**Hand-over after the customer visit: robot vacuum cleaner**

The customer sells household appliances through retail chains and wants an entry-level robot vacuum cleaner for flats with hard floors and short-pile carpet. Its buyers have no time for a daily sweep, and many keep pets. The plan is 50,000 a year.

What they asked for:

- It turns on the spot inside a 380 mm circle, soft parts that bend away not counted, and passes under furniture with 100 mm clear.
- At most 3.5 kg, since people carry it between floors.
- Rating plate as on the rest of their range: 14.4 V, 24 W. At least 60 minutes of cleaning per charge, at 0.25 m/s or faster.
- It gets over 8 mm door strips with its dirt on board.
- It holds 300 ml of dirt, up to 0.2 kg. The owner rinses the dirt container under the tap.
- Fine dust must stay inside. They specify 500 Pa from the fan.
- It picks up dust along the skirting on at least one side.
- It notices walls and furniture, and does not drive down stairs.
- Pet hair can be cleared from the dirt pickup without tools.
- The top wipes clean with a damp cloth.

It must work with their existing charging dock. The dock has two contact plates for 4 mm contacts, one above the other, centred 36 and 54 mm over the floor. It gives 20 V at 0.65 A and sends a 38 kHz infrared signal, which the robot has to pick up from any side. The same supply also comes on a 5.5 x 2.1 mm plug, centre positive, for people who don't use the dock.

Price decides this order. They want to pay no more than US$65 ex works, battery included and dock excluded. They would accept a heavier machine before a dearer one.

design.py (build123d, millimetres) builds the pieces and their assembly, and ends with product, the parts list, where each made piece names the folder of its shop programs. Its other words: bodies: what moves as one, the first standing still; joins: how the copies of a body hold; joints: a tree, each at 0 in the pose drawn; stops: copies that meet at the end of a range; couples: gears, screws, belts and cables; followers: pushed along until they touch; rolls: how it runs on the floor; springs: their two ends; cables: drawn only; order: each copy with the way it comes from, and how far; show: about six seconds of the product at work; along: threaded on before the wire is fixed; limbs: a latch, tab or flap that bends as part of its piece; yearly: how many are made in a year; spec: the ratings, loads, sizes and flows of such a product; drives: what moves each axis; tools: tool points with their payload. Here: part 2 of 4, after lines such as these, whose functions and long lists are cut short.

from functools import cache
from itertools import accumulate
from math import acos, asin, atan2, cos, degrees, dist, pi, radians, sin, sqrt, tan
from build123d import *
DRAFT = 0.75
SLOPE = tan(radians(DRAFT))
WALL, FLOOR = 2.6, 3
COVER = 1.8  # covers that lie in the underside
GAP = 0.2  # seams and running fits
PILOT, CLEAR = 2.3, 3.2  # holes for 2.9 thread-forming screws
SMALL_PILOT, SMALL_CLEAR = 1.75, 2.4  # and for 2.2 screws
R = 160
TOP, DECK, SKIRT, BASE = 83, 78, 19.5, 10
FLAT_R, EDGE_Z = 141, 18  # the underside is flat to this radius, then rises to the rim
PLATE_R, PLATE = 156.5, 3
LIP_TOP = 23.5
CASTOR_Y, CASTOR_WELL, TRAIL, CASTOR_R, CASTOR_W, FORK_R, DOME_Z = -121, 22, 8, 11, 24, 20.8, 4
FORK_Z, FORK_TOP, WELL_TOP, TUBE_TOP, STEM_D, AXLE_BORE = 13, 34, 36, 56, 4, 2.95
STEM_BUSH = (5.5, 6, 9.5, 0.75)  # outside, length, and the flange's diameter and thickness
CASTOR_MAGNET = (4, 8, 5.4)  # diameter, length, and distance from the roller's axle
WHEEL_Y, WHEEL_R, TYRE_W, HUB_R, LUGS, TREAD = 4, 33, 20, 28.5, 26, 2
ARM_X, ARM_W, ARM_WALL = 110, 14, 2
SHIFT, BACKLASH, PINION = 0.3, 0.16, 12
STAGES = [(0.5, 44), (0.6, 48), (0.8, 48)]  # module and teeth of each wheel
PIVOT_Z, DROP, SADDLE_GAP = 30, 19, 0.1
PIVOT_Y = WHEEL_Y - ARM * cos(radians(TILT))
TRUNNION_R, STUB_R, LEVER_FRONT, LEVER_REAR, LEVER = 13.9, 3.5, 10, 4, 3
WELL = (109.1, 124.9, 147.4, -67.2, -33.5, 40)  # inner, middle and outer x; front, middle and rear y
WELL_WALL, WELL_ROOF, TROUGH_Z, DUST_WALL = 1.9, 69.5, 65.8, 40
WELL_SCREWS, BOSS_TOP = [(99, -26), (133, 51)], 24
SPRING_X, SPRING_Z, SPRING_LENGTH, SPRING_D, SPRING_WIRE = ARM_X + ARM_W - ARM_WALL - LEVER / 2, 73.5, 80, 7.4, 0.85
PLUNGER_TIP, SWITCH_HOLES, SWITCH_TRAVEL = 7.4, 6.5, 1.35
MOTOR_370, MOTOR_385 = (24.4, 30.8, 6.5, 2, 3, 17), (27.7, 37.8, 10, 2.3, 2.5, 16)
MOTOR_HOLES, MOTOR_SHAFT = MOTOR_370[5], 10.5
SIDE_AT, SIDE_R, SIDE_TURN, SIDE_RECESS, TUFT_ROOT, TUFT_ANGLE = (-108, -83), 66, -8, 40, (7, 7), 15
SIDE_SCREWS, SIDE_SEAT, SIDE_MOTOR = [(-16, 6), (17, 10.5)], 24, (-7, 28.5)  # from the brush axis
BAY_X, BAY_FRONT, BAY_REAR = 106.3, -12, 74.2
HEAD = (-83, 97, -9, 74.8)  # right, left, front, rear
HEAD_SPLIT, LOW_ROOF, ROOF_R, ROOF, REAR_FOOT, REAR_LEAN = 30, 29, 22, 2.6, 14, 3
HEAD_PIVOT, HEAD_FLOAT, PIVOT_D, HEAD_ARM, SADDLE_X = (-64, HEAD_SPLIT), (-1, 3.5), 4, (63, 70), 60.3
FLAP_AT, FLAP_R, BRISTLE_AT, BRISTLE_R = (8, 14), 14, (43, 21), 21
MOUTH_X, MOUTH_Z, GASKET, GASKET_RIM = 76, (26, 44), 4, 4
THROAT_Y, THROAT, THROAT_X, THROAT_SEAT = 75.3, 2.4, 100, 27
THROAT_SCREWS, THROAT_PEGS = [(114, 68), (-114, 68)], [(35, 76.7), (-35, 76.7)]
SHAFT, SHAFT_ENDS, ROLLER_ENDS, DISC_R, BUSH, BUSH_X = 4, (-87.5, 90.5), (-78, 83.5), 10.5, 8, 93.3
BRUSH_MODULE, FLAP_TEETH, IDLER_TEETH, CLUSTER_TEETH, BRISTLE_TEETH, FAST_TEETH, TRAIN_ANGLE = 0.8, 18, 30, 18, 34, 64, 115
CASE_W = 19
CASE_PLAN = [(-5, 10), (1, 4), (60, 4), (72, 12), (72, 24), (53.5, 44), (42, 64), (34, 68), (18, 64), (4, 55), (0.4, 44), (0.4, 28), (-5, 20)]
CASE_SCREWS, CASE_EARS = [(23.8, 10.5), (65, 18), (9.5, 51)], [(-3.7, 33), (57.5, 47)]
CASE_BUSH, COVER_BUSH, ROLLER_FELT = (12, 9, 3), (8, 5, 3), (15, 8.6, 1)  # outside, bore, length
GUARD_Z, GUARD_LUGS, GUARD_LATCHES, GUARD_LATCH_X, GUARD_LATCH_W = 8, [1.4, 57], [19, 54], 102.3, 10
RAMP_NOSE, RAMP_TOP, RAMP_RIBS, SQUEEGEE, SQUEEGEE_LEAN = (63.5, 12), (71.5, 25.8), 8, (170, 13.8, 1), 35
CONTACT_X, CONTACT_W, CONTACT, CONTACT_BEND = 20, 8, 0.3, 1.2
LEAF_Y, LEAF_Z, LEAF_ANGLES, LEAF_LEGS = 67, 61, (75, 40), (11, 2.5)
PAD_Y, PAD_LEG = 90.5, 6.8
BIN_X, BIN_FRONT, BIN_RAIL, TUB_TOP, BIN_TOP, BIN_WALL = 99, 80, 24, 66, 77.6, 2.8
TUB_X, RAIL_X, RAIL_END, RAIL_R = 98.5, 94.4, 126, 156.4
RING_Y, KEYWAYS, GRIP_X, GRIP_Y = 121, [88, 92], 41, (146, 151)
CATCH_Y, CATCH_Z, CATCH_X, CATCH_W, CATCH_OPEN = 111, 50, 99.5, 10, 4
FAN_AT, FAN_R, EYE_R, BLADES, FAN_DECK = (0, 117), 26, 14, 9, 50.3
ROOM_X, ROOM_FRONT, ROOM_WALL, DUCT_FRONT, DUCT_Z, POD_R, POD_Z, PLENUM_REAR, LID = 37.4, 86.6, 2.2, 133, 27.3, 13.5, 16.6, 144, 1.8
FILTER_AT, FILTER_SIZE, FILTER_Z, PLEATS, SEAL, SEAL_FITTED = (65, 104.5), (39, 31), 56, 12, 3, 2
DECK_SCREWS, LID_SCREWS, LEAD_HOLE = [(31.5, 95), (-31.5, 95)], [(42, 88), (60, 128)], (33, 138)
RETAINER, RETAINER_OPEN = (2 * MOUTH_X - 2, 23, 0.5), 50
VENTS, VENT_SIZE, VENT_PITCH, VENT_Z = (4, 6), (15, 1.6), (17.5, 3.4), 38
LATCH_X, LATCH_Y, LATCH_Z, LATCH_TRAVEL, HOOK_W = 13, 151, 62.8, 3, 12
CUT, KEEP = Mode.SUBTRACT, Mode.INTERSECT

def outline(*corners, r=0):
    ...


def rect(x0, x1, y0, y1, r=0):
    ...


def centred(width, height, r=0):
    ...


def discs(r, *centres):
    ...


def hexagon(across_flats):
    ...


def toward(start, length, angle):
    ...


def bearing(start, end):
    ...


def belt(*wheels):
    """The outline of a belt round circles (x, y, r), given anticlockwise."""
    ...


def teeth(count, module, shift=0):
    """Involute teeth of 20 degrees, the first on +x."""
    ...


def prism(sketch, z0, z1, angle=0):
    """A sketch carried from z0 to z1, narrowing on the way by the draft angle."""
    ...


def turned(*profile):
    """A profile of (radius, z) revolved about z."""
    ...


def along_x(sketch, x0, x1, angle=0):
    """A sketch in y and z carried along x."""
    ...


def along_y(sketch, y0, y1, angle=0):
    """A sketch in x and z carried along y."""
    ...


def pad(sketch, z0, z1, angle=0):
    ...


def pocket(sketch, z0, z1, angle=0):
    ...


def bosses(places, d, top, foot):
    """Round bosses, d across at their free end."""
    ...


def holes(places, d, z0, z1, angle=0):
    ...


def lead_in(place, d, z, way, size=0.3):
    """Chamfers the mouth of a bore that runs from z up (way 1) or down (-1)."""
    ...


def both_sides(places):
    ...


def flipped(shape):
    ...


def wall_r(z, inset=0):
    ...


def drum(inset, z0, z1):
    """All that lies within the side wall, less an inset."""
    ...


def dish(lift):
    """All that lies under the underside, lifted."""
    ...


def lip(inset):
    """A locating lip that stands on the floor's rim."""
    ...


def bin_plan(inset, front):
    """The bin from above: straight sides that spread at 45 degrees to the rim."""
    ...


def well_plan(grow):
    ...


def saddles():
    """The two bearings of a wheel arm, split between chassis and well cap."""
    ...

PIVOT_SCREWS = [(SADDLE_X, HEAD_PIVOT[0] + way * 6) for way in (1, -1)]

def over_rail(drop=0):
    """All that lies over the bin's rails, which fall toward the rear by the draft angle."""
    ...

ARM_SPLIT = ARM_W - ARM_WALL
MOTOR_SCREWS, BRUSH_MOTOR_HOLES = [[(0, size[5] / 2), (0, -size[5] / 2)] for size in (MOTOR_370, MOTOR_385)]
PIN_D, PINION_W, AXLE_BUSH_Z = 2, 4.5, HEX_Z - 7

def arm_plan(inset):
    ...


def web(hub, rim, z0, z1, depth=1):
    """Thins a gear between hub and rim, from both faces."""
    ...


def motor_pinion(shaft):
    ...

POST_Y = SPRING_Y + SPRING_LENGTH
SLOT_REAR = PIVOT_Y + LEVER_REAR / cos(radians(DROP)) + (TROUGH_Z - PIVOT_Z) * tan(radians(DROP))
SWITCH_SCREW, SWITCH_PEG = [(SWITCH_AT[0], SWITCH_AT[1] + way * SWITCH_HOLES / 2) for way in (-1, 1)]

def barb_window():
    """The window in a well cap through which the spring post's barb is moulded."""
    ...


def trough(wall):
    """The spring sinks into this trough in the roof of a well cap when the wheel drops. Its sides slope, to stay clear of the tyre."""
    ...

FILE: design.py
@cache
def make_left_well_cap():
    (x0, y0), (x1, y1) = WELL_SCREWS
    ear_top = PIVOT_Z + 3.4
    with BuildPart() as cap:
        pad(well_plan(WELL_WALL), PIVOT_Z, WELL_ROOF, DRAFT)
        pad(rect(x0, WELL[0] - 1, y0 - 4, y0 + 4), PIVOT_Z, ear_top)
        pad(rect(x1 - 4, x1 + 4, WELL[5] + 1, y1), PIVOT_Z, ear_top)
        bosses(WELL_SCREWS, 9.6, BOSS_TOP, ear_top)
        pocket(well_plan(0), PIVOT_Z, WELL_ROOF - 2, DRAFT)
        add(trough(2))
        # the robot's weight rests on three ribs that meet the arm over its axle
        for y in (WHEEL_Y - 12, WHEEL_Y - 6, WHEEL_Y):
            pad(rect(WELL[0] - 0.5, ARM_X + ARM_SPLIT, y - 0.8, y + 0.8), WHEEL_R + 20, WELL_ROOF - 1, -DRAFT)
        add(arm_place(1) * prism(arm_plan(0), ARM_SPLIT + 1, -3, DRAFT) & prism(well_plan(0), PIVOT_Z, WELL_ROOF, DRAFT), mode=CUT)
        add([trough(0), *saddles()], mode=CUT)
        holes(WELL_SCREWS, 6.4, BOSS_TOP + 2, ear_top, -DRAFT)
        holes(WELL_SCREWS, CLEAR, BOSS_TOP, PIVOT_Z)
        # the slot's sides guide the lever, and its rear end stops the dropped wheel
        pocket(rect(SPRING_X - LEVER / 2 - GAP, SPRING_X + LEVER / 2 + GAP, PIVOT_Y - LEVER_FRONT - 1, SLOT_REAR), TROUGH_Z - 3, WELL_ROOF)
        # spring post with a barb and a notch for the hook; peg and boss for the drop switch
        pad(rect(SPRING_X - 1.5, SPRING_X + 1.5, POST_Y - 2.8, WELL[5] + 1), SPRING_Z + 2.2, WELL_ROOF - 1, -DRAFT)
        pad(rect(SPRING_X - 0.7, SPRING_X + 0.7, POST_Y + 0.5, WELL[5] + 1), WELL_ROOF - 7, WELL_ROOF - 1, -DRAFT)
        pocket(rect(SPRING_X - 2, SPRING_X + 2, POST_Y - 0.85, POST_Y + 0.6), SPRING_Z - 0.4, SPRING_Z + 3, -DRAFT)
        add(barb_window(), mode=CUT)
        pad(discs(1.1, SWITCH_PEG), WELL_ROOF - 1, WELL_ROOF + 3)
        bosses([SWITCH_SCREW], 5.2, WELL_ROOF - 9.2, WELL_ROOF - 1)
        holes([SWITCH_SCREW], SMALL_PILOT, WELL_ROOF - 8, WELL_ROOF)
    return cap.part


def make_right_well_cap():
    with BuildPart() as cap:
        mirror(make_left_well_cap(), Plane.YZ)
    return cap.part


def coil(outer, wire, length):
    with BuildPart() as spring:
        with BuildSketch():
            Circle(outer / 2)
            Circle(outer / 2 - wire, mode=CUT)
        extrude(amount=length)
    return spring.part


def make_wheel_spring():
    return coil(SPRING_D, SPRING_WIRE, SPRING_LENGTH)


# Castor; the origin is on the floor under the stem

def hood(grow):
    """The roller's room, open at the rear."""
    x, y, waist = CASTOR_W / 2 + 0.6 + grow, TRAIL - CASTOR_R - 0.7 - grow, TRAIL - CASTOR_R + 1.3 - grow
    plan = outline((x, waist), (x, CASTOR_WELL), (-x, CASTOR_WELL), (-x, waist), (-6, y), (6, y))
    return prism(plan, FORK_Z, 2 * CASTOR_R + 0.7 + grow, DRAFT) + prism(plan, FORK_Z, 0, -DRAFT)


def fork_nose(inset):
    """A dome about the stem, from the fork's rim back to the cheeks; with an inset, its hollow."""
    rise, side = FORK_Z - DOME_Z, CASTOR_WELL + 1
    r = (FORK_R ** 2 + rise ** 2) / (2 * rise)
    return Pos(0, 0, DOME_Z + r) * Solid.make_sphere(r - inset) & prism(rect(-side, side, -side, TRAIL - 3 - inset), FORK_Z + inset, 0, DRAFT)


def make_castor_fork():
    with BuildPart() as fork:
        pad(discs(FORK_R + 1), FORK_Z, FORK_Z + COVER)
        add(hood(2))
        add(prism(discs(FORK_R), FORK_Z, FORK_TOP, DRAFT), mode=KEEP)
        # the domed nose rides up on a step, so that its edge meets the roller low down
        add(fork_nose(0))
        add([fork_nose(COVER) - hood(2), hood(0)], mode=CUT)
        for side in (1, -1):
            pad(rect(side * (CASTOR_W / 2 + 0.6), side * 16, TRAIL - 3.6, TRAIL + 3.6), FORK_Z, CASTOR_R - 3.3, DRAFT)
        bosses([(0, 0)], 8, FORK_TOP, 2 * CASTOR_R + 2)
        holes([(0, 0)], STEM_D - 0.08, FORK_TOP - 7.5, FORK_TOP)
        holes([(0, 0)], STEM_D - 0.08, FORK_TOP - 7.5, FORK_TOP - 9.5, 5)
        lead_in((0, 0), STEM_D - 0.08, FORK_TOP, -1)
        add(along_x(discs(AXLE_BORE / 2, (TRAIL, CASTOR_R)), -20, 20), mode=CUT)
    return fork.part


def make_castor_roller():
    half, end = CASTOR_W / 2, CASTOR_R - 2
    with BuildPart() as roller:
        with BuildSketch(Plane.XZ):
            with BuildLine():
                ThreePointArc((end, -half), (CASTOR_R, 0), (end, half))
                Polyline((end, half), (7.7, half), (7.5, 0.8), (3.3, 0.8), (3.1, half + 0.3), (1.75, half + 0.3), (1.6, 6),
                         (1.6, -6), (1.75, -half - 0.3), (3.1, -half - 0.3), (3.3, -0.8), (7.5, -0.8), (7.7, -half), (end, -half))
            make_face()
        revolve(axis=Axis.Z)
        # press seat of the magnet, with a hole that lets the air out
        d, at = CASTOR_MAGNET[0] - 0.06, (-CASTOR_MAGNET[2], 0)
        bosses([at], 6.4, 9, 0)
        holes([at], d, 0.8, 9)
        holes([at], 1.5, -1, 1)
        lead_in(at, d, 9, -1)
    return roller.part


STEM = (FORK_TOP - 7.5, 6.5, TUBE_TOP + STEM_BUSH[3] + GAP, TUBE_TOP + 4)  # foot, collar diameter, groove, top
STEM_SHOULDER = WELL_TOP - STEM_BUSH[3]
CLIP_GROOVE = (3.2, 0.65)  # for a DIN 6799 3.2 clip


def make_castor_stem():
    """Its foot is knurled where it is pressed into the fork."""
    foot, collar, groove, top = STEM
    r = STEM_D / 2
    with BuildPart() as stem:
        with BuildSketch(Plane.XZ):
            Polygon((0, foot), (r - 0.3, foot), (r, foot + 0.3), (r, FORK_TOP), (collar / 2, FORK_TOP), (collar / 2, STEM_SHOULDER), (r, STEM_SHOULDER),
                    (r, top - 0.3), (r - 0.3, top), (0, top), align=None)
        revolve(axis=Axis.Z)
        d, width = CLIP_GROOVE
        add(turned((d / 2, groove), (r + 1, groove), (r + 1, groove + width), (d / 2, groove + width)), mode=CUT)
    return stem.part


# Side brush; the origin is on the floor under its axis

HUB_FOOT, HUB_SEAT, HUB_SHAFT, HUB_RIM, HUB_TOP, TUFT_HOLE = 2.5, 4.9, 6.4, 9.4, 13, 3.1
HUB_NECK, HUB_RING = 3.5, (2, 1, 4.65)  # the hub's neck clicks over a rubber ring: bore, thickness, height
TUFT_SPLIT = 9.4


def tuft_place(turn):
    """The root of a tuft; z runs along it, out and down toward the floor, and x points down."""
    return Rot(0, 0, turn) * Pos(TUFT_ROOT[0], 0, TUFT_ROOT[1]) * Rot(0, 90 + TUFT_ANGLE, 0)


def d_shape(grow):
    with BuildSketch() as sketch:
        Circle(2.5 + grow)
        with Locations((3 + grow, 0)):
            Rectangle(2, 6, mode=CUT)
    return sketch.sketch


def tuft_seat():
    """A sloping hole that is open upward at its root and downward at its mouth, so that the mould needs no side pin."""
    r, place = TUFT_HOLE / 2, tuft_place(0)
    halves = []
    for way, x0, x1, z0, z1 in ((-1, TUFT_ROOT[0] - 0.4, TUFT_SPLIT, 0, HUB_TOP), (1, TUFT_SPLIT, 20, HUB_TOP, 0)):
        groove = place * prism(discs(r) + outline((0, r), (way * 8, r + 0.15), (way * 8, -r - 0.15), (0, -r)), -4, 12)
        halves += [groove & prism(rect(x0, x1, -3, 3), z0, z1, -DRAFT)]
    return halves


def make_side_brush_hub():
    with BuildPart() as hub:
        with BuildSketch(Plane.XZ):
            with BuildLine():
                ThreePointArc((7, HUB_FOOT), (10.8, 4), (12.4, 7.4))
                Polyline((12.4, 7.4), (12.5, HUB_RIM), (0, HUB_RIM), (0, HUB_FOOT), (7, HUB_FOOT))
            make_face()
        revolve(axis=Axis.Z)
        # four pockets leave the ribs that hold the tufts
        with PolarLocations(0, 4):
            pocket(outline((2.9, 3.6), (3.6, 2.9), (10, 2.9), (7.4, 7.4), (2.9, 10)), HUB_RIM, 5.6, 2)
        bosses([(0, 0)], 8.4, HUB_TOP, HUB_SEAT)
        pocket(d_shape(0.02), HUB_SHAFT, HUB_TOP, -0.5)
        holes([(0, 0)], 5.6, HUB_FOOT, HUB_SEAT)
        holes([(0, 0)], HUB_NECK, HUB_SEAT, HUB_SHAFT)
        lead_in((0, 0), HUB_NECK, HUB_SEAT, 1, 0.25)
        lead_in((0, 0), HUB_NECK, HUB_SHAFT, -1, 0.25)
        with PolarLocations(0, 4):
            add(tuft_seat(), mode=CUT)
    return hub.part


FELT = (16, 8, 1)  # outside, bore, thickness; it wipes on the hub


def washer(outer, bore, thickness):
    with BuildPart() as ring:
        with BuildSketch():
            Circle(outer / 2)
            Circle(bore / 2, mode=CUT)
        extrude(amount=thickness)
    return ring.part


def make_felt_washer():
    return washer(*FELT)


# Brush head. The gear case's x and y are the robot's y and z; its z is 0 on the housing's end and runs inboard.

def mesh_distance(a, b, module=BRUSH_MODULE):
    return module * (a + b) / 2


def idler_place():
    a, b, c = mesh_distance(FLAP_TEETH, IDLER_TEETH), mesh_distance(IDLER_TEETH, CLUSTER_TEETH), dist(FLAP_AT, CLUSTER_AT)
    return toward(FLAP_AT, a, bearing(FLAP_AT, CLUSTER_AT) + degrees(acos((a * a + c * c - b * b) / (2 * a * c))))


CLUSTER_AT = toward(BRISTLE_AT, mesh_distance(BRISTLE_TEETH, CLUSTER_TEETH), TRAIN_ANGLE)
BRUSH_MOTOR_AT = toward(CLUSTER_AT, mesh_distance(FAST_TEETH, PINION, STAGES[0][0]), TRAIN_ANGLE)
IDLER_AT = idler_place()
BRUSH_MOTOR_SCREWS = [toward(BRUSH_MOTOR_AT, MOTOR_385[5] / 2, TRAIN_ANGLE + turn) for turn in (90, -90)]
SLOW_PLANE, FAST_PLANE, CASE_SPLIT = (-9.4, -4.4), (-14.2, -10.2), 2 - CASE_W
ROOF_Z = BRISTLE_AT[1] + ROOF_R


def roof(grow):
    """All that lies under the roof over the two rollers."""
    (y, z), r, low = BRISTLE_AT, ROOF_R + grow, LOW_ROOF + grow
    with BuildSketch() as profile:
        with BuildLine():
            RadiusArc((y - sqrt(r * r - (low - z) ** 2), low), (y, z + r), r)
            Polyline((y, z + r), (100, z + r), (100, 0), (-30, 0), (-30, low), (y - sqrt(r * r - (low - z) ** 2), low))
        make_face()
    return along_x(profile.sketch, -120, 120)


def brush_chamber(grow):
    x0, x1, y0, y1 = HEAD
    return prism(rect(x0 - 20, x1 - 2 + grow, y0 + 2 - grow, y1 - ROOF + grow), BASE, ROOF_Z + 3, DRAFT) & roof(grow)


def mouth(y0, y1, top=MOUTH_Z[1]):
    return along_y(rect(-MOUTH_X, MOUTH_X, MOUTH_Z[0], top, 3), y0, y1)


def head_arm():
    """A trailing arm and its pivot pin. With the head down, its web lies on the front wall of the bay."""
    (y, z), (x0, x1) = HEAD_PIVOT, HEAD_ARM
    middle, half = (x0 + x1) / 2, z - LIP_TOP + (BAY_FRONT - 0.4 - y) * tan(radians(HEAD_FLOAT[0]))
    with BuildPart() as arm:
        pad(rect(x0, x1, y - 4, HEAD[2] + 1), z - 1.2, z + 1.2)
        for way in (1, -1):
            pad(rect(middle - 1.5, middle + 1.5, y - 4, HEAD[2] + 10), z, z + way * half, DRAFT)
        add(along_x(discs(PIVOT_D / 2, HEAD_PIVOT), SADDLE_X - 2, middle))
    return arm.part


LATCH_FACE = [(GUARD_LATCH_X - 2.1, HEAD_SPLIT), (GUARD_LATCH_X - 1.8, GUARD_Z - 2.8)]


def guard_latch(y):
    """It reaches through the guard and holds it on a square barb; a finger presses its tip inward."""
    x, low, top = GUARD_LATCH_X, GUARD_Z - 0.05, HEAD_SPLIT + 2
    section = outline((HEAD[1] - 1, HEAD_SPLIT), *LATCH_FACE, (x, GUARD_Z - 2.8), (x + 1.2, low - 0.7), (x + 1.2, low), (x, low), (x - 0.3, top), (HEAD[1] - 1, top))
    return along_y(section, y - GUARD_LATCH_W, y + GUARD_LATCH_W) & prism(rect(0, R, y - GUARD_LATCH_W / 2, y + GUARD_LATCH_W / 2), 0, top, DRAFT)


def make_brush_housing():
    x0, x1, y0, y1 = HEAD
    plan = rect(x0 - 5, x1, y0, y1)
    with BuildPart() as housing:
        pad(plan, HEAD_SPLIT, ROOF_Z + 3, DRAFT)
        pad(plan, HEAD_SPLIT, BASE, DRAFT)
        add(roof(ROOF), mode=KEEP)
        # the rear wall leans in, to swing past the throat
        add(along_x(outline((y1, HEAD_SPLIT), (y1 - HEAD_SPLIT * tan(radians(REAR_LEAN)), 0), (y1 + 1, 0)), x0 - 6, x1 + 1), mode=CUT)
        add([head_arm(), flipped(head_arm()), *[guard_latch(y) for y in GUARD_LATCHES]])
        # blocks for the gear case's screws
        for y, z in CASE_EARS:
            pad(rect(x0 - 5, x0 + 10, y - 3, y + 3), z + 3, z - 3, -DRAFT)
        pocket(rect(x0 - 10, x0, y0 - 1, y1 + 1), 0, TOP)
        add(brush_chamber(0), mode=CUT)
        pocket(rect(x0 - 1, x1 + 1, y1 - ROOF - 0.3, y1 + 1), 0, REAR_FOOT)
        add(mouth(y1 - 4, y1 + 1, ROOF_Z - 1), mode=CUT)
        add(along_x(discs(PILOT / 2, *CASE_EARS), x0, x0 + 8.5), mode=CUT)
        # slots for the roller bushes
        for y, z in (FLAP_AT, BRISTLE_AT):
            pocket(rect(x1 - 4, x1 + 1, y - BUSH / 2 - 0.1, y + BUSH / 2 + 0.1), z + BUSH / 2 + 0.1, BASE - 1, -DRAFT)
    return housing.part


PIVOT_CAP = 3.6


def make_pivot_cap():
    """The upper half of a bearing of the head; the origin is on the pivot's axis."""
    screws = [(0, y - HEAD_PIVOT[0]) for _, y in PIVOT_SCREWS]
    with BuildPart() as cap:
        pad(belt(*[(*at, 2.4) for at in screws]), 0, PIVOT_CAP, DRAFT)
        add(along_x(discs(PIVOT_D / 2 + SADDLE_GAP), -3, 3), mode=CUT)
        holes(screws, SMALL_CLEAR, 0, PIVOT_CAP)
    return cap.part


# The head's roof meets the throat's shelf at the top of its swing.
ROOF_EDGE = (HEAD[3] - (ROOF_Z + ROOF - HEAD_SPLIT) * SLOPE, ROOF_Z + ROOF)
SHELF_Z = toward(HEAD_PIVOT, dist(HEAD_PIVOT, ROOF_EDGE), bearing(HEAD_PIVOT, ROOF_EDGE) + HEAD_FLOAT[1])[1]
THROAT_FOOT = BASE + FLOOR


def seat_y(z):
    """The gasket's seat leans as the bin's front does."""
    return THROAT_Y + THROAT + (HEAD_SPLIT - z) * SLOPE


def throat_wall(front, rear, top):
    """What lies between two distances ahead of the gasket's seat."""
    section = outline(*[(seat_y(z) - ahead, z) for ahead, z in ((front, THROAT_FOOT), (rear, THROAT_FOOT), (rear, top), (front, top))])
    return along_x(section, -R, R) & prism(rect(-THROAT_X, THROAT_X, 0, R), THROAT_FOOT, top, DRAFT)


def make_throat():
    """The fixed wall between the floating head and the bin. It carries the gasket and the fan's contacts."""
    (x, y), top, rear, leaves = THROAT_SCREWS[0], SHELF_Z + THROAT, THROAT_Y + THROAT - 0.1, both_sides([(CONTACT_X, LEAF_Y)])
    ear = outline((THROAT_X - 1, THROAT_Y + GAP), (x - 7, THROAT_Y + GAP), (x - 4.5, y + 4), (x - 4.5, y - 4.5), (x + 4.5, y - 4.5), (x + 4.5, y + 7),
                  (x, rear + 1.4), (THROAT_X + 2, rear + 1.4), (THROAT_X + 0.5, rear), (THROAT_X - 1, rear))
    ear = prism(ear, THROAT_SEAT, THROAT_SEAT + 2) + prism(rect(THROAT_X - 1, BAY_X, THROAT_Y + GAP, rear), THROAT_SEAT, THROAT_FOOT, DRAFT)
    with BuildPart() as throat:
        add([throat_wall(THROAT, 0, top), ear, flipped(ear)])
        pad(rect(-70, 70, LEAF_Y - CONTACT_TAIL, THROAT_Y + 1), SHELF_Z, top)
        pad(discs(1, *THROAT_PEGS), THROAT_FOOT - 1.8, THROAT_FOOT)
        # bosses for the contacts, and ribs that keep them straight
        bosses(leaves, 5, LEAF_Z, top)
        for u, v in both_sides([(CONTACT_X + way * (CONTACT_W / 2 + 0.8), LEAF_Y) for way in (1, -1)]):
            pad(rect(u - 0.6, u + 0.6, v - 6, v + 4), LEAF_Z + 1.2, top, -DRAFT)
        add(mouth(THROAT_Y - 2, THROAT_Y + 4), mode=CUT)
        for side in (1, -1):  # the floor is raised over the corner caps
            pocket(rect(side * (RAIL_X - 1), side * R, 0, R), THROAT_FOOT, THROAT_FOOT + COVER)
        holes(THROAT_SCREWS, CLEAR, THROAT_SEAT, THROAT_SEAT + 2)
        holes(leaves, SMALL_PILOT, SHELF_Z, LEAF_Z)
    return throat.part


RAMP_TOE = RAMP_NOSE[0] + (RAMP_NOSE[1] - GUARD_Z) * tan(radians(SQUEEGEE_LEAN))
RAMP_CROWN = (RAMP_TOP[0] + 0.1, RAMP_TOP[1] - 2.2)


def between_cheeks():
    return prism(rect(HEAD[0] + 4.4, HEAD[1] - 5, RAMP_NOSE[0] - 10, HEAD[3] + 20), GUARD_Z - 1, RAMP_TOP[1] + 1, DRAFT)


def make_brush_guard():
    """Its right rail lies on two lugs of the gear case, its left rail on the housing's two latches."""
    x0, x1, y0, y1 = HEAD
    (nose, _), (rear, top), front, left = RAMP_NOSE, RAMP_TOP, y0 - 2.4, BAY_X - 0.7
    with BuildPart() as guard:
        # the frame's leading edge slopes, to ride up on a rug
        add(along_x(outline((front, BASE), (front + 2, GUARD_Z), (rear + GAP, GUARD_Z), (rear + GAP, BASE)), x0 + 0.3, left))
        pocket(rect(x0 + 4, x1 - 4, y0 + 2.6, y1 + 2, 1), GUARD_Z, BASE)
        with Locations(*[(GUARD_LATCH_X + GAP, y) for y in GUARD_LATCHES]):
            pocket(rect(-3.3, 0, -GUARD_LATCH_W / 2 - 0.3, GUARD_LATCH_W / 2 + 0.3), GUARD_Z, BASE)
        # ribs stiffen the front and the left rail, and locate the guard on the housing
        pad(outline((x0 + 0.5, front + GAP), (left - GAP, front + GAP), (left - GAP, rear), (left - 1.8, rear), (left - 1.8, y0), (x0 + 0.5, y0)), BASE, BASE + 6, DRAFT)
        pad(rect(x1 - 3.8, x1 - 2.2, FLAP_AT[0] + 12, BRISTLE_AT[0] - 12), BASE, BASE + 2.5)
        # the ramp that leads dirt up to the mouth stands on two cheeks, and its ribs bear on the housing's rear wall
        ramp = outline(RAMP_NOSE, (RAMP_TOE, GUARD_Z), (RAMP_TOE + 1.1, GUARD_Z), (RAMP_TOE + 1.3, RAMP_NOSE[1] + 2.3), (rear, top - 4.4), RAMP_CROWN, RAMP_TOP)
        cheek = outline((nose - 1.2, GUARD_Z), (rear + GAP, GUARD_Z), (rear + GAP, BASE), RAMP_TOP, RAMP_NOSE, (nose - 1.2, BASE))
        rib = outline((RAMP_TOE + 0.5, GUARD_Z), (RAMP_TOE + 1.1, GUARD_Z), (rear - GAP, GUARD_Z + 3), (rear, top - 4.4), (RAMP_TOE + 0.5, RAMP_NOSE[1] + 3))
        add(along_x(ramp, x0, x1) & between_cheeks())
        add((along_x(cheek, x0, x1) & prism(rect(x0 + 0.8, x1 - 3, 0, R), GUARD_Z, top + 1, DRAFT)) - between_cheeks())
        with Locations(((x0 + x1) / 2, 0)):
            with GridLocations((x1 - x0) / (RAMP_RIBS + 1), 0, RAMP_RIBS, 1):
                add(along_x(rib, -1, 1) & prism(rect(-0.8, 0.8, 0, R), top, GUARD_Z, DRAFT))
        # the post under the bristle roller's bush
        y, z = BRISTLE_AT
        pad(rect(x1 - 1.8, x1 + 0.2, y - 3, y + 3), z - BUSH / 2, GUARD_Z + 1, -DRAFT)
    return guard.part


def make_squeegee():
    """A rubber lip behind the rollers: it stops grit, and makes the air come in past the brushes."""
    with BuildPart() as strip:
        with BuildSketch():
            Rectangle(*SQUEEGEE[:2], align=(Align.CENTER, Align.MIN))
        extrude(amount=SQUEEGEE[2])
    return strip.part


def case_plan(inset):
    with BuildSketch() as plan:
        Polygon(*CASE_PLAN, align=None)
        if inset:
            offset(amount=-inset, kind=Kind.INTERSECTION)
    return plan.sketch


def felt_seats():
    return prism(discs(ROLLER_FELT[0] / 2 + 0.05, FLAP_AT, BRISTLE_AT), -ROLLER_FELT[2], 0)


def make_brush_gear_case():
    rear, inner = HEAD[3] - GAP, -ROLLER_FELT[2] - CASE_BUSH[2]
    with BuildPart() as case:
        pad(case_plan(0), 0, CASE_SPLIT, DRAFT)
        # the flange closes the housing's end
        pad(outline((HEAD[2], 12), (71, 14.5), (rear - 0.8, 14.5), (rear, HEAD_SPLIT), (rear, ROOF_Z + 2), (61, 51.5), (45, 51.5), (3, 42), (-7.5, 37), (HEAD[2], 31)), -2, 0)
        pocket(case_plan(1.6), CASE_SPLIT, -2, DRAFT)
        with Locations(*[(y, GUARD_Z) for y in GUARD_LUGS]):
            pad(rect(-1.8, 1.8, -2.4, 0), 0, 3, 8)
        bosses(CASE_SCREWS, 4.6, CASE_SPLIT, -1)
        pad(discs(CASE_BUSH[0] / 2 + 3, FLAP_AT, BRISTLE_AT), inner, -1)
        holes(CASE_SCREWS, SMALL_PILOT, CASE_SPLIT, CASE_SPLIT + 8.5)
        holes(CASE_SCREWS, 2.2, 0, CASE_SPLIT + 9.8, DRAFT)
        holes(CASE_EARS, CLEAR, -2, 0)
        # press seats of two 9 x 12 x 3 sintered bushes, with a felt before each
        holes([FLAP_AT, BRISTLE_AT], CASE_BUSH[0] - 0.06, inner, 0)
        add(felt_seats(), mode=CUT)
        for at in (FLAP_AT, BRISTLE_AT):
            lead_in(at, CASE_BUSH[0], inner, 1)
        holes([CLUSTER_AT, IDLER_AT], PIN_D - 0.02, -2, 0)
        holes([BRUSH_MOTOR_AT], 10.1, -2, 0)
        holes(BRUSH_MOTOR_SCREWS, 2.7, -2, 0)
    return case.part


def make_roller_felt():
    return washer(*ROLLER_FELT)


def make_brush_gear_cover():
    with BuildPart() as cover:
        pad(case_plan(0.2), -CASE_W, CASE_SPLIT)
        bosses([IDLER_AT], 4.6, SLOW_PLANE[0] - 0.6, CASE_SPLIT)
        pad(discs(COVER_BUSH[0] / 2 + 1.6, FLAP_AT, BRISTLE_AT), CASE_SPLIT, COVER_BUSH[2] - CASE_W)
        holes([FLAP_AT, BRISTLE_AT], COVER_BUSH[0] - 0.05, -CASE_W, 0)  # press seats of two 5 x 8 x 3 sintered bushes
        for at in (FLAP_AT, BRISTLE_AT):
            lead_in(at, COVER_BUSH[0], COVER_BUSH[2] - CASE_W, -1)
        holes([CLUSTER_AT, IDLER_AT], PIN_D + 0.1, 0.9 - CASE_W, 0)
        holes(CASE_SCREWS, SMALL_CLEAR, -CASE_W, 0)
    return cover.part


def make_brush_pinion():
    return motor_pinion(MOTOR_385[3])


def make_cluster_gear():
    z0, z1 = FAST_PLANE
    with BuildPart() as gear:
        pad(teeth(FAST_TEETH, STAGES[0][0], -SHIFT), z0, z1)
        web(8.4, 13.6, z0, z1)
        pad(teeth(CLUSTER_TEETH, BRUSH_MODULE), z1, SLOW_PLANE[1])
        add(turned((2.6, SLOW_PLANE[1]), (4.9, SLOW_PLANE[1]), (4.7, z0 + 2.6), (2.8, z0 + 2.6)), mode=CUT)
        pad(discs(2.5), z0, CASE_SPLIT + GAP, DRAFT)
        pad(discs(2.5), z1, -2 - GAP)
        holes([(0, 0)], PIN_D + GAP / 2, -CASE_W, 0)
        lead_in((0, 0), PIN_D + GAP / 2, -2 - GAP, -1)
    return gear.part


def make_idler_gear():
    z0, z1 = SLOW_PLANE
    with BuildPart() as gear:
        pad(teeth(IDLER_TEETH, BRUSH_MODULE), z0, z1)
        web(2.8, 9.2, z0, z1, 1.5)
        pad(discs(2.5), z0 - 0.4, -2 - GAP)
        holes([(0, 0)], PIN_D + GAP / 2, -CASE_W, 0)
        lead_in((0, 0), PIN_D + GAP / 2, -2 - GAP, -1)
    return gear.part


def roller_gear(count):
    z0, z1 = SLOW_PLANE
    root, socket = BRUSH_MODULE * (count / 2 - 1.25), SHAFT_ENDS[0] - HEAD[0] - 0.3
    with BuildPart() as gear:
        pad(teeth(count, BRUSH_MODULE), z0, z1)
        if root > 9:
            web(5.2, root - 1.8, z0, z1, 1.5)
        else:
            add(turned((3.4, z0), (5, z0), (4.8, z0 + 2), (3.6, z0 + 2)), mode=CUT)
        # the journals have room to swell with damp and warmth in their bushes
        big, small, shoulder = (CASE_BUSH[1] - GAP) / 2, (COVER_BUSH[1] - GAP) / 2, COVER_BUSH[2] - CASE_W + GAP
        with BuildSketch(Plane.XZ):
            Polygon((0, GAP), (big - 0.04, GAP), (big, z1 + GAP), (5, z1 + GAP), (5, z1), (3.3, z1), (3.3, z0), (3.15, shoulder),
                    (small, shoulder), (small, 0.3 - CASE_W), (0, 0.3 - CASE_W), align=None)
        revolve(axis=Axis.Z)
        # the socket flares, so that the roller can be tilted down out of its slot and drawn out
        pocket(centred(SHAFT + 0.1, SHAFT + 0.1), socket, GAP, -4.5)
        holes([(0, 0)], 2.8, 0.3 - CASE_W, socket - 1.6, DRAFT)
    return gear.part


def make_flap_gear():
    return roller_gear(FLAP_TEETH)


def make_bristle_gear():
    return roller_gear(BRISTLE_TEETH)


# Rollers; their z is the robot's x

def make_roller_shaft():
    with BuildPart() as shaft:
        with BuildSketch(Plane.XY.offset(SHAFT_ENDS[0])):
            Rectangle(SHAFT, SHAFT)
        extrude(amount=SHAFT_ENDS[1] - SHAFT_ENDS[0])
    return shaft.part


def roller_core(r):
    """A core with a disc that keeps hair out of the drive end."""
    z0, z1 = ROLLER_ENDS
    return turned((0, z0), (DISC_R, z0 + 0.3), (DISC_R, z0 + 1.9), (r, z0 + 2.1), (r, z1 - 0.2), (0, z1))


def make_bristle_core():
    with BuildPart() as core:
        add(roller_core(5.5))
        pocket(centred(SHAFT, SHAFT), *SHAFT_ENDS)
    return core.part


def make_flap_roller():
    z0, z1 = ROLLER_ENDS
    with BuildPart() as roller:
        with PolarLocations(0, 4):
            pad(outline((4, -1.1), (FLAP_R, -0.6), (FLAP_R, 0.6), (4, 1.1)), z0 + 3.5, z1 - 0.5)
        # nicks let the flaps bend in short lengths
        with Locations(*[(0, 0, z0 + (z1 - z0) * k / 5) for k in range(1, 5)]):
            add(turned((FLAP_R - 3, -0.6), (FLAP_R + 1, -0.9), (FLAP_R + 1, 0.9), (FLAP_R - 3, 0.6)), mode=CUT)
        add(roller_core(5.5))
        pocket(centred(SHAFT, SHAFT), *SHAFT_ENDS)
    return roller.part


def make_roller_cap():
    z0, end = ROLLER_ENDS[1] + 0.3, SHAFT_ENDS[1]
    with BuildPart() as cap:
        with BuildSketch(Plane.XZ):
            Polygon((0, z0), (4.2, z0), (4.35, end), (DISC_R, end), (DISC_R, end + 1.8), (3.8, end + 1.8), (3.8, BUSH_X - GAP), (2.5, BUSH_X - GAP),
                    (2.5, BUSH_X + 5), (2.1, BUSH_X + 5.4), (0, BUSH_X + 5.4), align=None)
        revolve(axis=Axis.Z)
        pocket(centred(SHAFT - 0.04, SHAFT - 0.04), z0, end)
        pocket(centred(SHAFT + 0.6, SHAFT + 0.6), z0, z0 + 0.7, 30)
        holes([(0, 0)], 2.2, BUSH_X + 5.4, end + 1.6, DRAFT)
    return cap.part


def make_roller_bush():
    with BuildPart() as bush:
        pad(centred(BUSH + 4, BUSH, 1), BUSH_X, BUSH_X + 1.3)
        pad(centred(BUSH, BUSH, 1), BUSH_X + 1.3, BUSH_X + 4.3)
        holes([(0, 0)], 5 + GAP, BUSH_X, BUSH_X + 5)
        lead_in((0, 0), 5 + GAP, BUSH_X, 1)
    return bush.part


def make_mouth_gasket():
    """Soft open-cell polyurethane, 5 kPa at the 30 % by which the latched bin squeezes it: 8 N in all."""
    with BuildPart() as gasket:
        with BuildSketch():
            RectangleRounded(2 * (MOUTH_X + GASKET_RIM), MOUTH_Z[1] - MOUTH_Z[0] + 2 * GASKET_RIM, 4)
            RectangleRounded(2 * MOUTH_X, MOUTH_Z[1] - MOUTH_Z[0], 3, mode=CUT)
        extrude(amount=GASKET)
    return gasket.part


# Fan contacts. The origin is under the screw, x runs toward the bends, which go up.

CONTACT_TAIL, LEAD_BORE = 7, (1.2, -5.2)  # the lead is soldered into this hole: diameter, x


def contact(foot, bends):
    """A strip with a screw hole; bends are (angle, straight length after it)."""
    at, heading, t = (foot, CONTACT / 2), 0, CONTACT / 2
    with BuildPart() as strip:
        with BuildSketch(Plane.XZ):
            with BuildLine():
                for side in (t, -t):
                    at, heading, r = (foot, t + side), 0, CONTACT_BEND + t - side
                    Line((-CONTACT_TAIL, t + side), at)
                    for angle, length in bends:
                        centre = toward(at, r, heading + 90)
                        CenterArc(centre, r, heading - 90, angle)
                        heading += angle
                        start = toward(centre, r, heading - 90)
                        at = toward(start, length, heading)
                        Line(start, at)
                Line(at, toward(at, CONTACT, heading + 90))
                Line((-CONTACT_TAIL, 0), (-CONTACT_TAIL, CONTACT))
            make_face()
        extrude(amount=CONTACT_W / 2, both=True)
        holes([(0, 0)], SMALL_CLEAR, 0, CONTACT)
        holes([(LEAD_BORE[1], 0)], LEAD_BORE[0], 0, CONTACT)
    return strip.part


PAD_FOOT, PAD_BENDS = PAD_Y - BIN_FRONT, [(90, PAD_LEG)]
PAD_FACE = BIN_FRONT - CONTACT_BEND - CONTACT
LEAF_BENDS = list(zip(LEAF_ANGLES, LEAF_LEGS))
LEAF_FOOT = PAD_FACE - LEAF_Y - CONTACT_BEND - CONTACT - LEAF_LEGS[0] * cos(radians(LEAF_ANGLES[0]))


def make_contact_pad():
    return contact(PAD_FOOT, PAD_BENDS)


def make_contact_leaf():
    return contact(LEAF_FOOT, LEAF_BENDS)

# Bin and fan

BIN_RIM = SKIRT + GAP
LID_TOP, LID_Z = TUB_TOP + BIN_WALL, BIN_TOP - LID
DECK_TOP, EYE_PLATE_Z, LID_BOSS = FAN_DECK + 2, LID_TOP - 2, BIN_TOP - 3.4
FAN_SCREWS = [(FAN_AT[0] + x, FAN_AT[1] + y) for y, x in MOTOR_SCREWS]
FILTERS, FILTER_FLANGE = both_sides([FILTER_AT]), 1.4


def tub_form(inset):
    """The tub's outside, or with an inset its room. It steps in under the rails, with a ramp at the front, and narrows toward the front."""
    front, step = BIN_FRONT + inset, BIN_RAIL + inset

    def block(x):
        near, far = [(x - inset - (RAIL_END - y) * SLOPE, y) for y in (front, R + 10)]
        return prism(outline(near, far, (-far[0], far[1]), (-near[0], near[1])), TUB_TOP, BASE - 1, DRAFT)

    ramp = along_x(outline((front - 1, step + 4), (front - 1, step), (front + 9, step)), -R, R)
    return (block(TUB_X) & over_rail(-inset)) - ramp + block(RAIL_X + 0.25)


def grip(grow):
    return prism(rect(-GRIP_X - grow, GRIP_X + grow, GRIP_Y[0] - grow, GRIP_Y[1] + grow, 1 + grow), 17.5 + grow, BASE - 1, -DRAFT)


def make_bin_tub():
    """It holds 0.38 litres and no electric part, and can be rinsed."""
    with BuildPart() as tub:
        add(tub_form(0))
        # the ledges that the lid's catches hook under; the floor's wings
        add(tub_form(-0.9) & over_rail(BIN_RAIL - CATCH_Z) & prism(rect(-R, R, CATCH_Y - CATCH_W / 2, R), 0, TOP))
        add(prism(bin_plan(BIN_X - RAIL_X + 0.5, 101), BASE, SKIRT + 4) & dish(BIN_WALL))
        add(drum(WALL + GAP, 0, TOP) + prism(discs(R), 0, BIN_RIM), mode=KEEP)
        add(tub_form(BIN_WALL) - dish(BIN_WALL), mode=CUT)
        add(lip(WALL + 0.4) & tub_form(1))
        add(grip(COVER))
        # a ring and spokes stiffen the floor
        with BuildSketch() as ribs:
            with Locations((0, RING_Y)):
                Circle(16.2)
                with PolarLocations(0, 10, 18):
                    add(rect(15.5, BIN_X, -0.6, 0.6))
                Circle(15, mode=CUT)
            add(rect(2.4 - RAIL_X, RAIL_X - 2.4, BIN_FRONT + 2, R), mode=KEEP)
            Circle(FLAT_R - 1, mode=KEEP)
        pad(ribs.sketch, BASE + 1, BASE + BIN_WALL + 1.2)
        add(dish(0), mode=CUT)
        # the finger grip, with a raised edge in front and a block at each end
        edge = rect(-GRIP_X - 3, GRIP_X + 3, GRIP_Y[0] - 1.6, GRIP_Y[1] + 1.6) - rect(-GRIP_X + 1, GRIP_X - 1, GRIP_Y[1] - 1, R)
        add((prism(edge, SKIRT, BASE - 1, DRAFT) & dish(1)) - dish(-1))
        add(grip(0), mode=CUT)
        add(mouth(BIN_FRONT - 1, BIN_FRONT + 4), mode=CUT)
        # keyways for the mop plate, each broken by its catch
        for x in KEYWAYS:
            for y0, y1 in ((85, 100), (106, 126)):
                keyway = prism(rect(x - 1, x + 1, y0, y1), 0, SKIRT) & dish(0.7)
                add([keyway, flipped(keyway)], mode=CUT)
    return tub.part


RETAINER_ROOT = 3.5  # the flap's glued edge


def make_mouth_flap():
    """It hangs inside the mouth. The air opens it."""
    width, height, thickness = RETAINER
    with BuildPart() as flap:
        pad(rect(-width / 2, width / 2, -RETAINER_ROOT, height - RETAINER_ROOT), 0, thickness)
    return flap.part


def fan_room(grow):
    """The impeller's chamber; under it the motor's pod, and the duct that leads down to the vents."""
    x, low = ROOM_X + grow, ROOM_X + grow - (BIN_TOP - FAN_DECK + grow) * SLOPE
    pod = discs(POD_R + grow, FAN_AT) + rect(-7 - grow, 7 + grow, FAN_AT[1], DUCT_FRONT + 5 + grow, 1 + grow)
    return (prism(rect(-x, x, ROOM_FRONT - grow, R + 30), BIN_TOP, FAN_DECK - grow, DRAFT)
            + prism(rect(-low, low, DUCT_FRONT - grow, R + 30), FAN_DECK - grow, DUCT_Z - grow, DRAFT) + prism(pod, FAN_DECK, POD_Z - grow, DRAFT))


def bin_outside():
    return prism(bin_plan(-GAP, BIN_FRONT - (TUB_TOP + 1 - SKIRT) * SLOPE), SKIRT, BIN_TOP, DRAFT)


def catch_strip(x0, x1, width, low):
    """A strip that hangs from the lid at its left catch."""
    return prism(rect(x0, x1, CATCH_Y - width / 2, CATCH_Y + width / 2), LID_TOP, low, DRAFT)


def catch_rooms():
    """The rooms behind a catch and over its barb, which the mould reaches through the lid."""
    return [catch_strip(CATCH_X + 1.2, CATCH_X + 4.4, CATCH_W, CATCH_Z - 7.5), catch_strip(CATCH_X - 2.3, CATCH_X + 0.45, CATCH_W - 4, CATCH_Z + 0.1)]


def lid_catch():
    """A spring arm with a square barb; a finger lifts its flared tip."""
    x, z, y0, y1 = CATCH_X, CATCH_Z, CATCH_Y - CATCH_W, CATCH_Y + CATCH_W
    arm = outline((x, LID_TOP), (x + 0.25, z - 3.5), (x + 2.1, z - 8), (x + 3.7, z - 8), (x + 3.7, z - 7), (x + 2.1, z - 3), (x + 1.8, LID_TOP))
    barb = outline((x - 1.3, z + 0.1), (x - 1.3, z - 0.6), (x + 0.25, z - 3.5), (x + 1, z - 3.5), (x + 1, z + 0.1))
    return (along_y(arm, y0, y1) & catch_strip(0, R, CATCH_W, z - 9)) + (along_y(barb, y0, y1) & catch_strip(0, R, CATCH_W - 4, z - 9))


def make_bin_body():
    """The lid, with the curved rear wall and the fan's room. It lifts off the tub with the fan and the filters."""
    behind, over_barb = catch_rooms()
    seat, collar = [size + 2 * SEAL_FITTED for size in FILTER_SIZE], FILTER_Z + FILTER_FLANGE
    with BuildPart() as body:
        add(drum(0, BIN_RIM, BIN_TOP))
        add(bin_outside(), mode=KEEP)
        add(drum(WALL, SKIRT, TUB_TOP), mode=CUT)
        pocket(discs(wall_r(LID_TOP, WALL)), LID_TOP, TOP, -DRAFT)
        # a tongue locates it in the tub, and two catches hold it
        x, y = TUB_X - BIN_WALL - 0.9, BIN_FRONT + BIN_WALL + 0.3
        for side in (1, -1):
            tongue = outline(*[(side * u, v) for u, v in ((ROOM_X + 5, y), (x, y), (x, R), (x - 1.2, R), (x - 1.2, y + 1.2), (ROOM_X + 5, y + 1.2))])
            add(prism(tongue, TUB_TOP - 2.5, TUB_TOP) & drum(4, 0, TOP))
        add([behind, flipped(behind)], mode=CUT)
        add([lid_catch(), flipped(lid_catch())])
        add([over_barb, flipped(over_barb)], mode=CUT)
        # the fan's room, with a rib that carries the deck under the latch, and the rebate of the eye plate
        rim = prism(rect(-ROOM_X - 1.6, ROOM_X + 1.6, PLENUM_REAR + 0.5, R), BIN_TOP, TUB_TOP, -DRAFT)
        add((fan_room(ROOM_WALL) & drum(1, 0, TUB_TOP)) + (rim & drum(1, 0, TOP)))
        bosses(DECK_SCREWS, 4.6, FAN_DECK - 7.5, FAN_DECK - 1)
        add(fan_room(0), mode=CUT)
        pad(rect(-0.7, 0.7, DUCT_FRONT + 8, R - WALL - 0.8), FAN_DECK, DUCT_Z - 1, -DRAFT)
        pocket(rect(-ROOM_X - 1, ROOM_X + 1, ROOM_FRONT - 1, PLENUM_REAR + GAP), EYE_PLATE_Z, LID_TOP)
        # the filters' collars and windows
        with Locations(*FILTERS):
            pad(centred(seat[0] + 3.2, seat[1] + 3.2, 4.6), collar, TUB_TOP, -DRAFT)
            pocket(centred(*seat, 3), collar, TUB_TOP, DRAFT)
            pocket(centred(seat[0] + 1.2, seat[1] + 1.2, 3.6), collar, collar + 1.1, 30)
            pocket(centred(FILTER_SIZE[0] - 2, FILTER_SIZE[1] - 2, 2), TUB_TOP, LID_TOP)
        bosses(both_sides(LID_SCREWS), 4.6, LID_BOSS, LID_TOP)
        holes(both_sides(LID_SCREWS), SMALL_PILOT, LID_TOP - 0.5, LID_BOSS)
        holes(DECK_SCREWS, SMALL_PILOT, FAN_DECK - 6.4, FAN_DECK)
    return body.part


def make_fan_deck():
    """The motor hangs under it; the air leaves past both sides of its tail."""
    x, front = LATCH_X + 0.3, LATCH_Y - 5.1
    with BuildPart() as deck:
        pad(rect(0.8 - ROOM_X, ROOM_X - 0.8, ROOM_FRONT + 0.8, DUCT_FRONT, 1), FAN_DECK, DECK_TOP)
        pad(rect(-x - 2, x + 2, DUCT_FRONT - 1, LATCH_Y + 4.5), FAN_DECK, DECK_TOP)
        # the latch's guide, its lower stop, and the spring's peg
        pad(outline((-x - 1.4, front - 1.4), (x + 1.4, front - 1.4), (x + 1.4, LATCH_Y + 4), (x, LATCH_Y + 4), (x, front),
                    (-x, front), (-x, LATCH_Y + 4), (-x - 1.4, LATCH_Y + 4)), LATCH_Z + 8, DECK_TOP, -DRAFT)
        for side in (1, -1):
            pad(rect(side * 7, side * 8.4, front - 0.5, LATCH_Y + 3), LATCH_Z - LATCH_TRAVEL, DECK_TOP, -DRAFT)
        bosses([(0, LATCH_Y)], 3.8, DECK_TOP + 3, DECK_TOP)
        holes([FAN_AT], 6.6, FAN_DECK, DECK_TOP)
        lead_in(FAN_AT, 6.6, FAN_DECK, 1)
        holes(FAN_SCREWS, CLEAR, FAN_DECK, DECK_TOP)
        holes(DECK_SCREWS, SMALL_CLEAR, FAN_DECK, DECK_TOP)
    return deck.part


def make_eye_plate():
    """It parts the clean air over the lid from the impeller's chamber, and carries the contact pads."""
    pads = both_sides([(CONTACT_X, PAD_Y)])
    with BuildPart() as plate:
        pad(rect(-ROOM_X - 0.8, ROOM_X + 0.8, ROOM_FRONT - 0.8, PLENUM_REAR), EYE_PLATE_Z, LID_TOP)
        bosses(DECK_SCREWS, 7.6, DECK_TOP, EYE_PLATE_Z)
        bosses(pads, 4.6, LID_TOP - 7.5, EYE_PLATE_Z)
        holes([FAN_AT], 2 * EYE_R, EYE_PLATE_Z, LID_TOP)
        lead_in(FAN_AT, 2 * EYE_R, LID_TOP, -1, 1)
        holes(DECK_SCREWS, 4.8, DECK_TOP + 1.6, LID_TOP, -DRAFT)
        holes(DECK_SCREWS, SMALL_CLEAR, DECK_TOP, LID_TOP)
        holes(pads, SMALL_PILOT, LID_TOP - 6.4, LID_TOP)
        holes(both_sides([LEAD_HOLE]), 1.4, EYE_PLATE_Z, LID_TOP)
    return plate.part


def make_impeller():
    """Backward-curved blades on a disc; it turns anticlockwise seen from above."""
    low, top = DECK_TOP + 3.2, EYE_PLATE_Z - 0.8
    disc, hub = low + 1.5, FAN_DECK + MOTOR_SHAFT
    with BuildPart() as impeller:
        pad(discs(FAN_R), low, disc)
        with BuildSketch() as blade:
            SlotArc(Edge.make_three_point_arc(toward((0, 0), EYE_R - 1, 0), toward((0, 0), 19.5, -18), toward((0, 0), FAN_R - 1, -40)), 1.2)
        with PolarLocations(0, BLADES):
            pad(blade.sketch, top, disc, -DRAFT)
        add(turned((0, disc), (3.4, disc), (2.2, hub), (0, hub)))
        holes([(0, 0)], 1.97, low, hub)  # pressed on the motor's knurled shaft
        lead_in((0, 0), 1.97, low, 1)
    return impeller.part


def panel_slots(reach):
    """The exhaust slots and the latch's finger window."""
    with BuildSketch() as slots:
        with Locations((0, VENT_Z)):
            with GridLocations(*VENT_PITCH, *VENTS):
                Rectangle(*VENT_SIZE)
        with Locations((0, 66.8)):
            RectangleRounded(2 * LATCH_X + 2, 10.6, 1)
        with Locations((0, 57.2)):
            Rectangle(2 * LATCH_X + 2, 1.6)
    return along_y(slots.sketch, LATCH_Y, reach)


COVER_FRONT, COVER_CHAMFER = BIN_FRONT + 1, 1.4


def plenum(inset):
    """The room under the cover, through which the air of both filters reaches the fan's eye."""
    x, y = FILTER_AT[0] + FILTER_SIZE[0] / 2 + 4, FILTER_AT[1] + FILTER_SIZE[1] / 2 + 2
    with BuildSketch() as plan:
        Polygon((-x, COVER_FRONT), (x, COVER_FRONT), (x, y), (ROOM_X + 8, PLENUM_REAR), (-ROOM_X - 8, PLENUM_REAR), (-x, y), align=None)
        if inset:
            offset(amount=-inset, kind=Kind.INTERSECTION)
    return plan.sketch


def make_fan_cover():
    screws = both_sides(LID_SCREWS)
    with BuildPart() as cover:
        pad(rect(0.3 - ROOM_X, ROOM_X - 0.3, PLENUM_REAR - 1, R + 5), BIN_TOP, DUCT_Z + GAP, DRAFT)
        add(drum(0, 0, TOP), mode=KEEP)
        add(drum(WALL, 0, LID_Z), mode=CUT)
        add(panel_slots(R + 5), mode=CUT)
        pad(plenum(0), BIN_TOP, LID_TOP, DRAFT)
        pocket(plenum(LID), LID_TOP, LID_Z, DRAFT)
        # the chamfer finds the shell's roof; the contact pads come out under the rim
        add(along_x(outline((COVER_FRONT - 1, BIN_TOP - COVER_CHAMFER - 0.5), (COVER_FRONT + 2 * COVER_CHAMFER, BIN_TOP), (COVER_FRONT - 1, BIN_TOP)), -R, R), mode=CUT)
        with Locations(*both_sides([(CONTACT_X, COVER_FRONT)])):
            pocket(centred(CONTACT_W + 0.4, 5), LID_TOP, LID_TOP + CONTACT + 0.1)
        pad(discs(3.7, *screws), LID_BOSS, LID_Z)
        holes(screws, 4.6, LID_BOSS + 1.4, BIN_TOP)
        holes(screws, SMALL_CLEAR, LID_BOSS, BIN_TOP)
        pocket(rect(-HOOK_W / 2 - 0.3, HOOK_W / 2 + 0.3, LATCH_Y - 1.15, LATCH_Y + 3.3), LID_Z, BIN_TOP)
    return cover.part


def latch_pocket(reach):
    return along_y(rect(1.7 - LATCH_X, LATCH_X - 1.7, LATCH_Z + 1.7, LID_Z - 1.7, 1), LATCH_Y - 3.1, reach, -DRAFT)


def make_bin_latch():
    """A finger in its pocket pushes it down; the hook's slope lets the bin click in."""
    tip, body = TOP - PLATE - 0.3, rect(-LATCH_X, LATCH_X, LATCH_Z, LID_Z, 1)
    with BuildPart() as latch:
        add([along_y(body, LATCH_Y, LATCH_Y + way * 4.8, DRAFT) for way in (1, -1)])
        hook = outline((LATCH_Y - 1, LID_Z - 1), (LATCH_Y + 3, LID_Z - 1), (LATCH_Y + 3, tip - 0.05), (LATCH_Y + 2.3, tip), (LATCH_Y - 1, DECK - 0.4))
        add(along_x(hook, -HOOK_W / 2, HOOK_W / 2))
        add(turned((0, LATCH_Z - 3), (1.7, LATCH_Z - 3), (2, LATCH_Z + 0.5), (0, LATCH_Z + 0.5)).moved(Pos(0, LATCH_Y)))
        add(latch_pocket(LATCH_Y + 6), mode=CUT)
    return latch.part


LATCH_SPRING = (6, 0.5, LATCH_Z - DECK_TOP)  # outside, wire, fitted length


def make_latch_spring():
    return coil(*LATCH_SPRING)


FILTER_H = TUB_TOP - FILTER_Z - GAP


def make_filter_seal():
    """A ring of the gasket's soft foam round the frame. The collar squeezes it by a third, and so holds the filter with some 2 N."""
    with BuildPart() as seal:
        with BuildSketch():
            RectangleRounded(*[size + 2 * SEAL for size in FILTER_SIZE], 1 + SEAL)
            RectangleRounded(*FILTER_SIZE, 1, mode=CUT)
        extrude(amount=SEAL)
    return seal.part


def make_filter_frame():
    """It is drawn out of its collar by the fin; flange and fin let it in with the right face up only."""
    width, depth = FILTER_SIZE
    with BuildPart() as frame:
        pad(centred(width + 7, depth + 7, 4.5), 0, FILTER_FLANGE)
        pad(centred(width, depth, 1), FILTER_FLANGE, FILTER_H, DRAFT)
        pocket(centred(width - 2.6, depth - 2.6), FILTER_H, FILTER_FLANGE, DRAFT)
        for side in (1, -1):
            pocket(rect(2.4 - width / 2, width / 2 - 2.4, side * 1, side * (depth / 2 - 2.4), 1), 0, FILTER_FLANGE)
        pad(centred(22, 1.6), 0, -10, DRAFT)
    return frame.part


# Bought parts

def make_screw(d, length, tapping=True):
    """A pan head with a cross recess."""
    r, rim, top, point = (0.95 * d, 0.48 * d, 0.83 * d, 0.8 * d) if tapping else {2.5: (2.5, 0.95, 2.1, 0.3), 3: (2.8, 1.08, 2.4, 0.36)}[d]
    with BuildPart() as screw:
        with BuildSketch(Plane.XZ):
            Polygon((0, -length), (d * (0.1 if tapping else 0.38), -length), (d / 2, point - length), (d / 2, 0), (r, 0), (r, rim), (0.6 * d, top), (0, top), align=None)
        revolve(axis=Axis.Z)
        with PolarLocations(0, 2, angular_range=180):
            pocket(centred(d, 0.22 * d), top / 2, top)
    return screw.part


def make_nut(d, across_flats, height):
    with BuildPart() as nut:
        extrude(hexagon(across_flats), height)
        holes([(0, 0)], d, 0, height)
    return nut.part


def make_dowel(d, length):
    with BuildPart() as dowel:
        pad(discs(d / 2), 0, length)
        chamfer(dowel.edges().filter_by(GeomType.CIRCLE), d / 10)
    return dowel.part


def make_e_clip():
    with BuildPart() as clip:
        with BuildSketch():
            Circle(3.5)
            Circle(1.6, mode=CUT)
            with Locations((3, 0)):
                Rectangle(6, 2.7, mode=CUT)
        extrude(amount=0.6)
    return clip.part


def make_motor(size, screws):
    """The can, from its front face at z = 0, with two tapped holes and two tags."""
    d, length, nose, shaft, thread, _ = size
    with BuildPart() as can:
        pad(discs(d / 2), -length, 0)
        fillet(can.edges().sort_by(Axis.Z)[-1], 0.8)
        pad(discs(nose / 2), -length - 1.2, 1.7)
        with Locations(*screws):
            pad(centred(2, 0.5), -length - 1.2, -length)
        holes(screws, thread, -4, 0)
        holes([(0, 0)], shaft + 0.06, -length - 2, 2)
    return can.part


def make_rotor(size, z0, z1):
    with BuildPart() as rotor:
        pad(discs(size[3] / 2), z0, z1)
    return rotor.part


ENCODER_Z = -MOTOR_370[1] - 1.2


def make_encoder_board():
    """It is soldered to the motor's tags; two Hall switches read the magnet disc."""
    with BuildPart() as board:
        pad(discs(11.5), ENCODER_Z - 1.2, ENCODER_Z)
        holes([(0, 0)], 7, ENCODER_Z - 2, ENCODER_Z)
        pad(rect(-7, 7, 7, 12.5), ENCODER_Z - 6, ENCODER_Z - 1.2)
        with PolarLocations(7.6, 2, 225, 180):
            pad(centred(1.6, 4), ENCODER_Z - 4.5, ENCODER_Z - 1.2)
    return board.part


def make_encoder_disc():
    with BuildPart() as disc:
        pad(discs(6), ENCODER_Z - 4.8, ENCODER_Z - 1.8)
        holes([(0, 0)], 1.97, ENCODER_Z - 5, ENCODER_Z)
    return disc.part


def make_drop_switch():
    """A 12.8 x 6.5 x 5.8 long-stroke microswitch on its side."""
    with BuildPart() as switch:
        pad(rect(-6.4, 6.4, -1.5, 5), -2.9, 2.9)
        pocket(rect(1.05, 2.95, SWITCH_TRAVEL, 5), -0.95, 0.95)
        with GridLocations(5, 0, 3, 1):
            pad(rect(-0.45, 0.45, -4.5, -1.5), -0.3, 0.3)
        holes([(side * SWITCH_HOLES / 2, 0) for side in (1, -1)], SMALL_CLEAR, -3, 3)
    return switch.part


def make_drop_plunger():
    """The switch's plunger, held in by the arm's lever: 0.65 past its switching point and 0.65 short of its end."""
    with BuildPart() as plunger:
        pad(rect(1.1, 2.9, 2, PLUNGER_TIP, 0.8), -0.9, 0.9)
    return plunger.part


def make_side_gearmotor():
    y, z = SIDE_MOTOR
    with BuildPart() as motor:
        pad(discs(12.8), 18.5, 33)
        pad(rect(-5, 10, y - 7, y + 7, 2), 20, 36)
        add(along_x(discs(13.4, SIDE_MOTOR), 10, 16))
        add(along_x(discs(MOTOR_370[0] / 2, SIDE_MOTOR), 16, 15 + MOTOR_370[1]))
        add(along_x(discs(1, *[(y, z + dz) for _, dz in MOTOR_SCREWS]), 16, 16.5 + MOTOR_370[1]))
        for ear in SIDE_SCREWS:
            pad(belt((0, 0, 4), (*ear, 3.3)), SIDE_SEAT, SIDE_SEAT + 2)
        pad(discs(4.5), HUB_TOP + 0.5, 18.5)
        holes(SIDE_SCREWS, CLEAR, SIDE_SEAT, SIDE_SEAT + 2)
        holes([(0, 0)], 5.06, HUB_TOP, 30)
    return motor.part


def make_side_shaft():
    with BuildPart() as shaft:
        pad(discs(2.5), HUB_TOP + 0.2, 29.9)
        pad(d_shape(0), HUB_SHAFT, HUB_TOP + 0.2)
        # the nose has a groove for the ring that holds the hub
        nose, root, low, high = HUB_NECK / 2 - 0.1, HUB_RING[0] / 2, HUB_RING[2] - 0.55, HUB_RING[2] + 0.55
        add(turned((0, 3.3), (nose - 0.3, 3.3), (nose, 3.6), (nose, low), (root, low), (root, high), (nose, high), (nose, HUB_SHAFT + 0.1), (0, HUB_SHAFT + 0.1)))
    return shaft.part


def make_tuft():
    """A bundle of fine bristles."""
    slope = radians(TUFT_ANGLE)
    with BuildPart() as tuft:
        with BuildSketch(Plane.XY.offset(7)):
            Circle(1.5)
        for length, height, thick, wide in ((16, 3.3, 1.35, 1.9), (26, 1.9, 1.2, 2.4), (38, 1.2, 1.05, 3), (SIDE_R - TUFT_ROOT[0], 1.05, 1, 4)):
            with BuildSketch(Plane.XY.offset(length)):
                with Locations(((TUFT_ROOT[1] - height - length * sin(slope)) / cos(slope), 0)):
                    Ellipse(thick, wide)
        loft(ruled=True)
        pad(discs(1.5), 0, 7)
    return tuft.part
